**Hand-over note: ball screw with flanged nut, for a small CNC axis**

I visited a builder of CNC routers and small mills. They need a screw that turns a motor's rotation into carriage travel. It is a mid-priced item, 20,000 a year.

**What it must do**
- Stroke: at least 170 mm.
- Thrust: 1 kN in work, either way, for 500 km of travel. A crash may reach 10 kN and must not dent anything.
- Rapids: 12 m/min. Their motor stops at 3,000 rpm and gives 1.2 N m continuously.
- Clockwise rotation, seen from the motor, must drive the carriage away from the motor.
- Axial play: 0.05 mm at most.
- Mass: 650 g at most, because the axis rides on a gantry.

**What it must fit (fixed)**
- Carriage: DIN 69051 form B face, size 16. Bore 28 H7, with 36 mm of depth free. Six M5 bolts on a 38 mm circle, three a side at 0° and 45° either way. Flange 48 mm across, 40 mm over two flats, 10 mm thick, on the motor side.
- Grease nipple: M6, radial in the flange, midway between two bolts.
- Supports: bearing shoulders 235 mm apart.
- Motor end: 12 h7 journal, 39 mm long, including 14 mm of M12 × 1 for the locknut; then 10 h7, 15 mm long, for a clamping coupling.
- Far end: 10 h7, 11 mm long, for a 6000 bearing and a DIN 471 circlip.

**Surroundings**
Wood dust and aluminium chips. The machine has bellows, but some dirt gets past. Chips must stay out of the nut and grease must stay in. Limit switches end the travel and a motor brake holds the load.

**Our shop**
We make turned and ground machine parts. We have no thread-rolling mill and no grinder for internal threads.

---

**What the brief settles**

The supports fix the shaft's length: 15 + 39 + 235 + 11 = 300 mm. The housing fixes the nut's outside. What stays open is the lead, the ball track, the way the balls get back to their start, and the sealing. Three load cases count: 1 kN while running, 10 kN standing still, and 12 m/min without load.

**Decisions**

1. **Lead: 5 mm, left-hand.** At 3,000 rpm, 12 m/min needs at least 4 mm a turn. At 90% efficiency, an estimate, 1.2 N m pushes 1 kN with a lead of at most 1.2 × 2π × 0.9 = 6.8 mm. A 10 mm lead would need 1.77 N m. With 5 mm, rapids take 2,400 rpm and the working thrust takes 1,000 × 0.005 / (2π × 0.9) = 0.88 N m. A right-hand screw turned clockwise pulls the nut towards the motor, so this one is left-hand.

2. **Shaft: 16 mm, with the groove's root above the journals.** The balls are 3.175 mm on a 16.6 mm circle, which puts the root at 13.4 mm. The groove can then run out at both ends without touching the 12 mm journal. On a 14 mm shaft the same groove would have its root at 11.4 mm and cut into that journal. A 20 mm shaft would push the ball return 2 mm outward and leave only 0.5 mm above it inside the 28 mm barrel. Its track alone would weigh about 0.5 kg.

3. **Track: gothic arches instead of one round arc.** Each groove is two arcs of 1.68 mm radius, 0.529 of the ball, with centres shifted 0.06 mm both ways. The ball touches the flanks at 45° and never the bottom, so one row carries thrust in both directions. The gap at each contact is 1.68 − 0.0849 − 1.5875 = 0.0076 mm. Axial play is 4 × 0.0076 / sin 45° = 0.043 mm with nominal balls, and the ball grade trims it. A preloaded pair of nuts would remove the play, but 84 mm of nut leaves 235 − 2 − 84 = 149 mm of stroke, under the 170 mm asked.

4. **Return: over the crest, inside the barrel.** A return tube outside the groove needs a radius of 9.9 + 0.5 + 3.5 + 0.5 = 14.4 mm, even with no steel under it, and the housing allows 14. A 3.5 mm return hole along the nut would sit in a 4.1 mm wall and leave 0.3 mm on each side. So each loop is one turn, closed by a deflector in a window. The deflector lifts the ball 1.4 mm and steers it across the shaft's crest, with 0.11 mm between ball and crest.

5. **Three loops of 17 balls.** A ball carries load over 288° of the turn, so about 13 in each loop work at once, 39 in all. At 10 kN each takes 10,000 / (39 × sin 45°) = 363 N. I estimate 13 kN static and 6 kN dynamic capacity. Two loops would have about 8.7 kN static, too little for the crash. A fourth would lengthen the 32 mm barrel by 6.7 mm, past the 36 mm of free depth. The loops are 6.67 mm apart, a lead and a third, which also spreads the deflectors 120° round the nut. The balls fill 54 mm of a loop of about 55 mm, so less than one ball of length is free.

6. **Deflectors that hold themselves.** Each enters its window from the bore. Two round lugs seat in the empty stretches of the nut's groove and stop it going outward. Its back lies 0.5 mm under the barrel's surface, and its underside clears the shaft by 0.3 mm. It floats about 0.1 mm a side, so the balls line it up.

7. **Wipers that follow the groove without touching.** A plain ring would leave the groove open to chips. Each acetal wiper has a ridge that runs in the groove with about 0.2 mm clearance, so it adds no rubbing. An M3 set screw in a closed pocket keeps it in step with the groove and stops it coming out, without squeezing it. Two pockets let one moulding serve both ends of the nut.

8. **Grease behind the wiper.** The M6 port sits in the middle of the flange, with about 1.5 mm of steel between it and the nearest bolt holes. A straight 3 mm passage from it would have more than half of its mouth behind the wiper, and grease would escape round the wiper's rim. So the passage is 2 mm wide and slants 9° towards the barrel. It clears the wiper's seat by about 0.8 mm and opens wholly into the bore, in an empty stretch of the nut's groove.

**Making 20,000 a year without rolling or internal thread grinding**

- **Shaft, steel C45:** turned from 16 mm ground bar, groove included. The track is induction hardened and polished, and the journals are ground. The shoulder face at the fixed support is hardened together with the track, to at least 50 HRC. The estimated capacities assume 58 HRC on the track, but C45 is sure of only about 55: trials must show 58, or the steel needs more carbon. The ends stay soft for the thread.
- **Nut, 20MnCr5:** turned, milled, drilled and tapped soft, then case hardened. The barrel is ground, and a relief 1.5 mm wide and 0.4 mm deep at the flange lets the wheel run out. The track is polished. The windows have round ends, as an end mill leaves them.
- **Deflector, 17-4PH, 60,000 a year:** metal injection moulded, because milling an S-shaped channel that often is slow. The channel opens along the pull and its walls have draft.
- **Wiper, acetal, 40,000 a year:** injection moulded. The ridge covers 300°, less than a full turn, so the halves can part along its crest.
- **Bought:** balls of 3.175 mm and set screws M3 × 3, the longest that stay below the barrel's surface.

**Putting it together**

1. Wash the parts, gauge the grooves and choose the ball grade.
2. Push the three deflectors outward into their windows.
3. Grease the tracks and lay 17 balls in each loop. Leave the groove between loops empty.
4. Hold the balls with a transfer tube, and screw the shaft in behind it.
5. Twist a wiper along the shaft into each end, until its pocket shows under the tapped hole.
6. Turn the set screws in with thread locker until they just touch the pockets' floors.
7. Grease, run the full stroke, measure the play, and oil the bare steel.

**Check against the brief**

| Target | Verdict |
|---|---|
| Stroke 170 mm | Met: 235 − 2 − 42 = 191 mm with the whole nut on the track |
| 500 km at 1 kN | To be tested; 6³ × 10⁶ turns × 5 mm = 1,080 km from the estimated 6 kN |
| 10 kN crash | To be tested on the balls, estimated at 13 kN with 58 HRC. The shoulder ring at the fixed support sees 10,000 / 37 = 270 MPa, or about 390 MPa if the bearing's bore has a 0.3 mm corner; normalised C45 yields at about 340 and could dent, so the face is induction hardened. At 50 HRC it yields above 1,000. The buyer has yet to confirm the support's bearings for 10 kN |
| 12 m/min, 3,000 rpm | 2,400 rpm; running at that speed to be tested |
| 1.2 N m | To be tested; 0.88 N m plus an estimated 0.05 N m of drag |
| Direction | Met: left-hand |
| Play 0.05 mm | To be tested on each screw; 0.043 mm at nominal sizes, trimmed by the ball grade |
| 650 g | Met: about 550 g |
| Carriage face, nipple, shaft ends | Met: barrel 27.99 mm wide, 32 of 36 mm long; flange 48 × 40 × 10 mm, six 5.5 mm holes on 38 mm, M6 midway; journals 11.99 × 39, 9.99 × 15 and 9.99 × 11 mm |
| Chips out, grease in | Both to be tested; the grease passage opens wholly into the bore, clear of the wiper's rim |
| Middle price, 20,000 a year | Not costed, and output not shown; quotes and cycle times are needed before release |
| Shop limits | Met: no rolled groove, no ground internal thread |

**Weak spots still open**

- The tracks are polished after hardening, not ground, so lead accuracy depends on the lathe and on distortion in heat treatment. The buyer must say what lead error the axis allows.
- The wipers do not touch the shaft. A wiper can shift 0.1 mm in its seat, which opens the gap to about 0.3 mm on one side, and fine dust will pass. If the tests show chips inside or grease lost, the wiper must get a touching lip, whose drag counts against the 1.2 N m.
- If the nut runs off the track, the balls fall out. The limit switches must prevent that; ask the buyer whether they act within the 191 mm.
- The bare steel rusts if it is not kept oiled, which the machine's upkeep plan must cover.

design.py (build123d, millimetres) builds the pieces and their assembly, and ends with product, the parts list, where each made piece names the folder of its shop programs. Its other words: bodies: what moves as one, the first standing still; joints: a tree, each at 0 in the pose drawn; order: each copy with the way it comes from, and how far; show: about six seconds of the product at work; stands: false if it is held, hung or bolted down; mounted: what a wall, door or bench holds; comes_out: pulls right out; part_of: the larger machine; yearly: how many are made in a year; spec: the ratings, loads, sizes and flows of such a product.

FILE: design.py
"""Ball screw 1605 x 300 with a single flanged nut and three deflector circuits."""
from math import radians, sin, tan

from build123d import *


# Ball track
LEAD = 5
HAND = -1  # left-hand groove
BALL_D = 3.175  # nominal; the grade is chosen at assembly to set the play
BALL_CIRCLE = 16.6
ARCH_R, ARCH_OFFSET = 1.68, 0.06  # gothic arch, contact at 45 degrees
SHOULDER_R = 0.5
FURROW_W, FURROW_DEPTH = 0.3, 0.15  # the fine line along the crest

# Shaft, from its drive end; its groove is turned and polished instead of rolled
SHAFT_D, SHAFT_L = 16, 300
COUPLING_D, COUPLING_L = 9.99, 15  # 10 h7, takes a clamping coupling
FIXED_D, FIXED_L = 11.99, 39  # 12 h7: screw end 12, for a BK 12 support
LOCK_D, LOCK_PITCH, LOCK_L = 12, 1, 14  # M12 x 1 for the support's locknut
FLOAT_D, FLOAT_L = 9.99, 11  # 10 h7, seat for the 6000 bearing of a BF 12 support
CLIP_D, CLIP_W, CLIP_AT = 9.6, 1.15, 8  # groove for a circlip DIN 471 10 x 1
CENTRE_D = 2.5  # 60 degree centre hole in the drive end
CHAMFER, TRACK_CHAMFER = 0.5, 1
TRACK_START, TRACK_END = COUPLING_L + FIXED_L, SHAFT_L - FLOAT_L
NUT_AT = 210  # from the drive end to the flange's seat

# Nut, from the flange's seat: ball nut 16, DIN 69051 form B; its groove is polished after hardening instead of ground
BARREL_D, BARREL_L = 27.99, 32  # 28 g6, for an H7 housing
FLANGE_D, FLANGE_T, FLATS = 48, 10, 40
BOLT_D, BOLT_CIRCLE, BOLT_ANGLES = 5.5, 38, (45, 90, 135, 225, 270, 315)
RELIEF_W, RELIEF_DEPTH = 1.5, 0.4
BORE_D = 17.2
SEAT_D, SEAT_CHAMFER = 22, 0.3  # takes a wiper
SEAT_DEPTH, SEAT_R = 5.2, 0.5
PORT_D, PORT_SINK, PORT_ANGLE = 6, 6.6, 112.5  # M6 x 1 for a grease nipple
PORT_DEPTH, PORT_CORE_D, PORT_CORE_DEPTH = 6, 5, 8
PASSAGE_D, PASSAGE_SLANT = 2, 9  # leads the grease past the wiper's seat into the bore
SET_D, SET_L, SET_INSET = 3, 3, 3  # ISO 4026 M3 x 3, the longest that stays below the barrel's face
SET_POINT, SET_KEY, SET_KEY_DEPTH = 0.35, 1.5, 1.2

# Ball returns
CIRCUITS, BALLS = 3, 17  # balls in each circuit
WINDOW_L, WINDOW_W, WINDOW_SLANT = 13, 5.5, 30
WINDOW_Z, WINDOW_ANGLE = 6.5, 15  # the window next to the flange
CIRCUIT_STEP = LEAD + LEAD / CIRCUITS
DEFLECTOR_D, DEFLECTOR_PLAY = 27, 0.15  # it floats in its window, and the balls line it up
CROSS_ANGLE, CROSS_LIFT = 36, 1.4  # half the turn in which a ball crosses the crest, and its rise
CHANNEL_R, CHANNEL_WALL, CHANNEL_DRAFT = 1.75, 2, 3
LUG_D, LUG_ANGLE = 3.15, 12  # two lugs seat in the empty stretches of the nut's groove

# Wipers
WIPER_D = 21.8
WIPER_T, WIPER_CHAMFER = 4.8, 0.35
WIPER_GAP, RIDGE_R, RIDGE_ANGLE = 0.2, 1.4, 300  # the ridge that runs in the groove
POCKET_D, POCKET_DEPTH = 3.2, 0.5  # the set screw's tip keys the wiper and keeps it in: one pocket for each end of the nut
POCKET_PULLS = {"+Y": (0, 1, 0), "+X": (1, 0, 0)}  # the ways in which the mould's side pins leave them
WIPER_INSET = SEAT_DEPTH - WIPER_T / 2
DRAFT = 0.5  # of wipers and deflectors

UP = (Align.CENTER, Align.CENTER, Align.MIN)
DOWN = (Align.CENTER, Align.CENTER, Align.MAX)


def on_crest(z):
    """The place on the nut's axis at z whose +X points through the shaft's crest."""
    return Pos(0, 0, z) * Rot(0, 0, WINDOW_ANGLE + HAND * 360 * (z - WINDOW_Z) / LEAD)


def on_groove(z):
    """The same, with +X through the groove."""
    return on_crest(z) * Rot(0, 0, 180)


def radial(r, angle, z):
    """A place beside the axis whose +Z points outward."""
    return Rot(0, 0, angle) * Pos(r, 0, z) * Rot(0, 90, 0)


WINDOWS = [on_crest(WINDOW_Z + i * CIRCUIT_STEP) for i in range(CIRCUITS)]
SET_HOLES = [radial(FLATS / 2, 0, SET_INSET - FLANGE_T), radial(BARREL_D / 2, 0, BARREL_L - SET_INSET)]
WIPERS = [on_groove(WIPER_INSET - FLANGE_T) * Rot(180, 0, 0), on_groove(BARREL_L - WIPER_INSET)]
SET_TIPS = [radial(WIPER_D / 2 - POCKET_DEPTH, 0, hole.position.Z) for hole in SET_HOLES]
POCKETS = [place.inverse() * tip for place, tip in zip(WIPERS, SET_TIPS)]
PORT = radial(FLANGE_D / 2, PORT_ANGLE, -FLANGE_T / 2)
PASSAGE = PORT * Rot(0, PASSAGE_SLANT, 0)  # inward and towards the barrel
RIDGE_START = Pos(0, 0, -LEAD * RIDGE_ANGLE / 720) * Rot(0, 0, -HAND * RIDGE_ANGLE / 2)


def helical(section, angle=360):
    """A section, drawn as radius and height, swept along the lead."""
    with BuildPart() as turn:
        with BuildLine():
            path = Helix(LEAD, LEAD * angle / 360, BALL_CIRCLE / 2, lefthand=HAND < 0)
        sweep(Plane.XZ * section, path, is_frenet=True)
    return turn.part


def groove(side):
    """A gothic arch with rounded shoulders, which run out just beyond the land: side is 1 in the nut and -1 in the shaft."""
    r = BALL_CIRCLE / 2 - side * ARCH_OFFSET
    land = (BORE_D if side > 0 else SHAFT_D) / 2 - side * 0.02
    with BuildSketch() as section:
        with Locations((r, ARCH_OFFSET)):
            Circle(ARCH_R)
        with Locations((r, -ARCH_OFFSET)):
            Circle(ARCH_R, mode=Mode.INTERSECT)
        with Locations((land - side * BALL_D / 2, 0)):
            Rectangle(BALL_D, LEAD - 2 * FURROW_W)
        fillet([section.vertices().sort_by_distance((land, way * BALL_D / 2))[0] for way in (1, -1)], SHOULDER_R)
    return section.sketch


def ball_centre(angle):
    """A point of the closed ball circuit, from -180 to 180 degrees about its deflector."""
    across = sin(radians(90 * max(-1, min(1, angle / CROSS_ANGLE))))
    r = BALL_CIRCLE / 2 + CROSS_LIFT * (1 - across**4)
    return Vector(r, 0, HAND * LEAD * (angle / 360 - across / 2)).rotate(Axis.Z, angle)


def return_channel():
    """The S-shaped way over the crest: a round roof on two drafted walls."""
    path = Edge.make_spline([ball_centre(a) for a in range(-54, 55, 3)])
    foot = CHANNEL_R + CHANNEL_WALL * tan(radians(CHANNEL_DRAFT))
    with BuildPart() as channel:
        for t in (i / 20 for i in range(21)):
            with BuildSketch(Plane(path @ t, x_dir=Vector(1, 0, 0).cross(path % t), z_dir=path % t)):
                with BuildLine():
                    ThreePointArc((-CHANNEL_R, 0), (0, CHANNEL_R), (CHANNEL_R, 0))
                    Polyline((CHANNEL_R, 0), (foot, -CHANNEL_WALL), (-foot, -CHANNEL_WALL), (-CHANNEL_R, 0))
                make_face()
        loft()
    return channel.part


def deflector_plug():
    """The deflector's drafted outline, up to its curved back."""
    with BuildPart() as plug:
        with BuildSketch(Plane.YZ.offset(BORE_D / 4)):
            SlotOverall(WINDOW_L - DEFLECTOR_PLAY, WINDOW_W - DEFLECTOR_PLAY, rotation=-HAND * WINDOW_SLANT)
        extrude(amount=DEFLECTOR_D / 2, taper=DRAFT)
        Cylinder(DEFLECTOR_D / 2, WINDOW_L, rotation=(0, 0, 180), mode=Mode.INTERSECT)
    return plug.part


def make_shaft():
    with BuildSketch() as furrow:
        crest = SHAFT_D / 2
        Polygon((crest - FURROW_DEPTH, 0), (crest + FURROW_DEPTH, -FURROW_W), (crest + FURROW_DEPTH, FURROW_W), align=None)
    groove_turn, furrow_turn = helical(groove(-1)), Pos(0, 0, LEAD / 2) * helical(furrow.sketch)
    with BuildPart() as shaft:
        # ball track
        with Locations((0, 0, TRACK_START)):
            Cylinder(SHAFT_D / 2, TRACK_END - TRACK_START, align=UP)
        chamfer(shaft.edges().filter_by(GeomType.CIRCLE), TRACK_CHAMFER)
        with Locations(*[(0, 0, z) for z in range(TRACK_START - LEAD, TRACK_END + LEAD, LEAD)]):
            add(groove_turn, mode=Mode.SUBTRACT)
            add(furrow_turn, mode=Mode.SUBTRACT)
        # journals
        with BuildSketch(Plane.XZ) as ends:
            Polygon((0, 0), (COUPLING_D / 2, 0), (COUPLING_D / 2, COUPLING_L), (FIXED_D / 2, COUPLING_L),
                    (FIXED_D / 2, TRACK_START), (0, TRACK_START), align=None)
            with Locations((0, TRACK_END)):
                Rectangle(FLOAT_D / 2, FLOAT_L, align=Align.MIN)
            corners = (COUPLING_D / 2, 0), (FIXED_D / 2, COUPLING_L), (FLOAT_D / 2, SHAFT_L)
            chamfer([ends.vertices().sort_by_distance(corner)[0] for corner in corners], CHAMFER)
            with Locations((CLIP_D / 2, TRACK_END + CLIP_AT)):
                Rectangle(FLOAT_D, CLIP_W, align=Align.MIN, mode=Mode.SUBTRACT)
        revolve(axis=Axis.Z)
        Cone(CENTRE_D / 2, 0, CENTRE_D / 2 / tan(radians(30)), align=UP, mode=Mode.SUBTRACT)
    return shaft.part


def make_nut():
    groove_turn = helical(groove(1))
    with BuildPart() as nut:
        with BuildSketch(Plane.XZ) as section:
            bore, seat, barrel, rim = BORE_D / 2, SEAT_D / 2, BARREL_D / 2, FLANGE_D / 2
            back, front = SEAT_DEPTH - FLANGE_T, BARREL_L - SEAT_DEPTH
            Polygon((seat, -FLANGE_T), (rim, -FLANGE_T), (rim, 0), (barrel, 0), (barrel, BARREL_L), (seat, BARREL_L),
                    (seat, front), (bore, front), (bore, back), (seat, back), align=None)
            for size, corners in ((CHAMFER, [(rim, -FLANGE_T), (rim, 0), (barrel, BARREL_L)]),
                                  (SEAT_CHAMFER, [(seat, -FLANGE_T), (seat, BARREL_L)])):
                chamfer([section.vertices().sort_by_distance(corner)[0] for corner in corners], size)
            fillet([section.vertices().sort_by_distance((seat, z))[0] for z in (back, front)], SEAT_R)
            with Locations((barrel - RELIEF_DEPTH, 0)):
                Rectangle(RELIEF_DEPTH, RELIEF_W, align=Align.MIN, mode=Mode.SUBTRACT)
        revolve(axis=Axis.Z)
        # ball track
        with Locations(*[on_groove(z) for z in range(-FLANGE_T, BARREL_L, LEAD)]):
            add(groove_turn, mode=Mode.SUBTRACT)
        # flats and bolt holes
        Box(FLATS, 2 * FLANGE_D, 3 * BARREL_L, mode=Mode.INTERSECT)
        with Locations(*[Rot(0, 0, angle) * Pos(BOLT_CIRCLE / 2, 0) for angle in BOLT_ANGLES]):
            Hole(BOLT_D / 2)
        # deflector windows
        with BuildSketch(*[place * Plane.YZ.location for place in WINDOWS]):
            SlotOverall(WINDOW_L, WINDOW_W, rotation=-HAND * WINDOW_SLANT)
        extrude(amount=BARREL_D, mode=Mode.SUBTRACT)
        # set screw holes and grease port
        for place in SET_HOLES:
            with Locations(place):
                Cylinder(SET_D / 2, place.position.X, align=DOWN, mode=Mode.SUBTRACT)
        with Locations(PORT):
            CounterSinkHole(PORT_D / 2, PORT_SINK / 2, PORT_DEPTH, 90)
            Cylinder(PORT_CORE_D / 2, PORT_CORE_DEPTH, align=DOWN, mode=Mode.SUBTRACT)
        with Locations(PASSAGE):
            Cylinder(PASSAGE_D / 2, rim, align=DOWN, mode=Mode.SUBTRACT)
    return nut.part


def make_deflector():
    plug, channel = deflector_plug(), return_channel()
    lug = Vector(BALL_CIRCLE / 2, 0, HAND * LEAD * (LUG_ANGLE + 180) / 360).rotate(Axis.Z, LUG_ANGLE)
    with BuildPart() as deflector:
        add(plug)
        with Locations(lug, lug.rotate(Axis.X, 180)):
            Sphere(LUG_D / 2)
        Cylinder(BALL_CIRCLE / 2, WINDOW_L, rotation=(0, 0, 180), mode=Mode.SUBTRACT)
        add(channel, mode=Mode.SUBTRACT)
    return deflector.part


def make_wiper():
    with BuildSketch() as bead:
        with Locations((BALL_CIRCLE / 2, 0)):
            Circle(RIDGE_R)
    ridge = helical(bead.sketch, RIDGE_ANGLE)
    with BuildPart() as wiper:
        with BuildSketch(Plane.XY.offset(WIPER_T / 2)):
            Circle(WIPER_D / 2)
        extrude(amount=-WIPER_T, taper=DRAFT)
        chamfer(wiper.edges().sort_by(Axis.Z)[0], WIPER_CHAMFER)
        Hole(SHAFT_D / 2 + WIPER_GAP)
        with Locations(RIDGE_START):
            add(ridge)
        Cylinder(WIPER_D, WIPER_T, mode=Mode.INTERSECT)
        # pockets for the set screws
        for place, pull in zip(POCKETS, POCKET_PULLS.values()):
            with BuildSketch(Plane(place)):
                Circle(POCKET_D / 2)
            extrude(amount=2 * POCKET_DEPTH, dir=pull, mode=Mode.SUBTRACT)
    return wiper.part


def make_ball():
    with BuildPart() as ball:
        Sphere(BALL_D / 2)
    return ball.part


def make_set_screw():
    with BuildPart() as screw:
        Cylinder(SET_D / 2, SET_L, align=DOWN)
        chamfer(screw.edges().sort_by(Axis.Z)[0], SET_POINT)
        with BuildSketch():
            RegularPolygon(SET_KEY / 2, 6, major_radius=False)
        extrude(amount=-SET_KEY_DEPTH, mode=Mode.SUBTRACT)
    return screw.part


# Places in the product: the axis lies along x, and the flange on its lower flat
AXIS_Z = FLATS / 2
NUT = Plane((0, 0, AXIS_Z), x_dir=(0, 0, 1), z_dir=(1, 0, 0)).location
CIRCUIT = Edge.make_spline([ball_centre(a) for a in range(-180, 180, 3)], periodic=True)
BALL_RING = sorted((CIRCUIT @ ((i + 0.5) / BALLS) for i in range(BALLS)), key=lambda p: -p.X)
BALL_PLACES = [(NUT * window * Pos(p)).position for window in WINDOWS for p in BALL_RING]
TRAVEL = [TRACK_START + TRACK_CHAMFER + FLANGE_T - NUT_AT, TRACK_END - TRACK_CHAMFER - BARREL_L - NUT_AT]

if __name__ == "__main__":
    shaft, nut, deflector, wiper = make_shaft(), make_nut(), make_deflector(), make_wiper()
    ball, set_screw = make_ball(), make_set_screw()
    assembly = Compound(children=[
        NUT * nut,  # Ball nut-1
        NUT * on_groove(TRACK_START - NUT_AT) * Pos(0, 0, -TRACK_START) * shaft,  # Screw shaft-1
        *[NUT * window * deflector for window in WINDOWS],  # Deflector
        *[Pos(place) * ball for place in BALL_PLACES],  # Ball
        *[NUT * place * wiper for place in WIPERS],  # Wiper
        *[NUT * tip * Pos(0, 0, SET_L) * set_screw for tip in SET_TIPS],  # Set screw
    ])

ON_AXIS = [0, 0, AXIS_Z]
OUT = [-FLANGE_T - BARREL_L, 0, 0]  # along the bore and out at the flange
SCREWED = {"lead": HAND * LEAD, "at": ON_AXIS}
product = {
    "name": "Ball screw 1605 with flanged nut",
    "yearly": 20000,
    "part_of": "linear axis of a CNC machine",
    "stands": False,
    "mounted": ["Ball nut-1"],
    "pieces": {  # the grease in the nut and the oil film on the bare steel are not listed
        "Ball nut": {"folder": "nut", "material": "case-hardening steel 20MnCr5", "finish": "polished steel"},
        "Screw shaft": {"folder": "shaft", "material": "steel C45", "finish": "polished steel"},
        "Deflector": {"folder": "deflector", "material": "stainless steel 17-4PH", "finish": "stainless steel"},
        "Wiper": {"folder": "wiper", "material": "acetal (POM)", "finish": "white plastic"},
        "Ball": {"bought": f"BALL {BALL_D}"},
        "Set screw": {"bought": f"ISO4026 M{SET_D}x{SET_L}", "finish": "blackened steel"},
    },
    "bodies": {"nut": ["Ball nut-1"], "shaft": ["Screw shaft-1"]},
    # The screw has no end stop and does not lock itself: the machine's switches and motor or brake see to that.
    "joints": [{"name": "feed", "type": "screw", "on": "nut", "moves": "shaft", "at": ON_AXIS, "axis": [1, 0, 0],
                "pitch": HAND * LEAD, "range": sorted(-HAND * 360 * mm / LEAD for mm in TRAVEL), "comes_out": True}],
    "order": [
        {"put": ["Ball nut-1"]},
        *[{"put": [f"Deflector-{i}"], "path": [Plane(NUT * window).x_dir * -BORE_D / 2, OUT]} for i, window in enumerate(WINDOWS, 1)],
        *[{"put": [f"Ball-{i}"], "path": [[0, -p.Y, AXIS_Z - p.Z], OUT]} for i, p in enumerate(BALL_PLACES, 1)],
        # grease and a transfer tube keep deflectors and balls in place until the shaft is in
        {"put": ["Screw shaft-1"], "from": [-1, 0, 0], "travel": SHAFT_L - NUT_AT + FLANGE_T + LEAD, **SCREWED},
        {"put": ["Wiper-1"], "from": [-1, 0, 0], "travel": NUT_AT, **SCREWED},
        {"put": ["Wiper-2"], "from": [1, 0, 0], "travel": SHAFT_L - NUT_AT, **SCREWED},
        # turned in with thread locker until they just touch the pocket's floor
        {"put": ["Set screw-1", "Set screw-2"], "from": [0, 0, 1], "travel": AXIS_Z},
    ],
    "show": [{"move": {"feed": -28 * 360}, "seconds": 2.5}, {"move": {"feed": 8 * 360}, "seconds": 3}, {"move": {"feed": 0}, "seconds": 1}],
    "spec": {
        "size": [SHAFT_L, FLANGE_D, FLATS],
        "grams": 550,
        "mates": [["Ball nut-1", "ball nut 16", ON_AXIS, [1, 0, 0]], ["Ball nut-1", "M6"],
                  ["Screw shaft-1", "screw end 12"], ["Screw shaft-1", "shaft seat 6000"]],
        "loads": [{"on": "Screw shaft-1", "newtons": 13200, "way": [1, 0, 0], "at": [-NUT_AT, 0, AXIS_Z]},
                  {"joint": "feed", "newton_metres": 5.3}],  # drives the dynamic rating of 6 kN at 90% efficiency
        "flows": [{"of": "grease", "bore": 1, "in": (NUT * PORT * Pos(0, 0, -1)).position,
                   "out": (NUT * PASSAGE * Pos(0, 0, (BORE_D - FLANGE_D) / 2)).position}],
    },
}
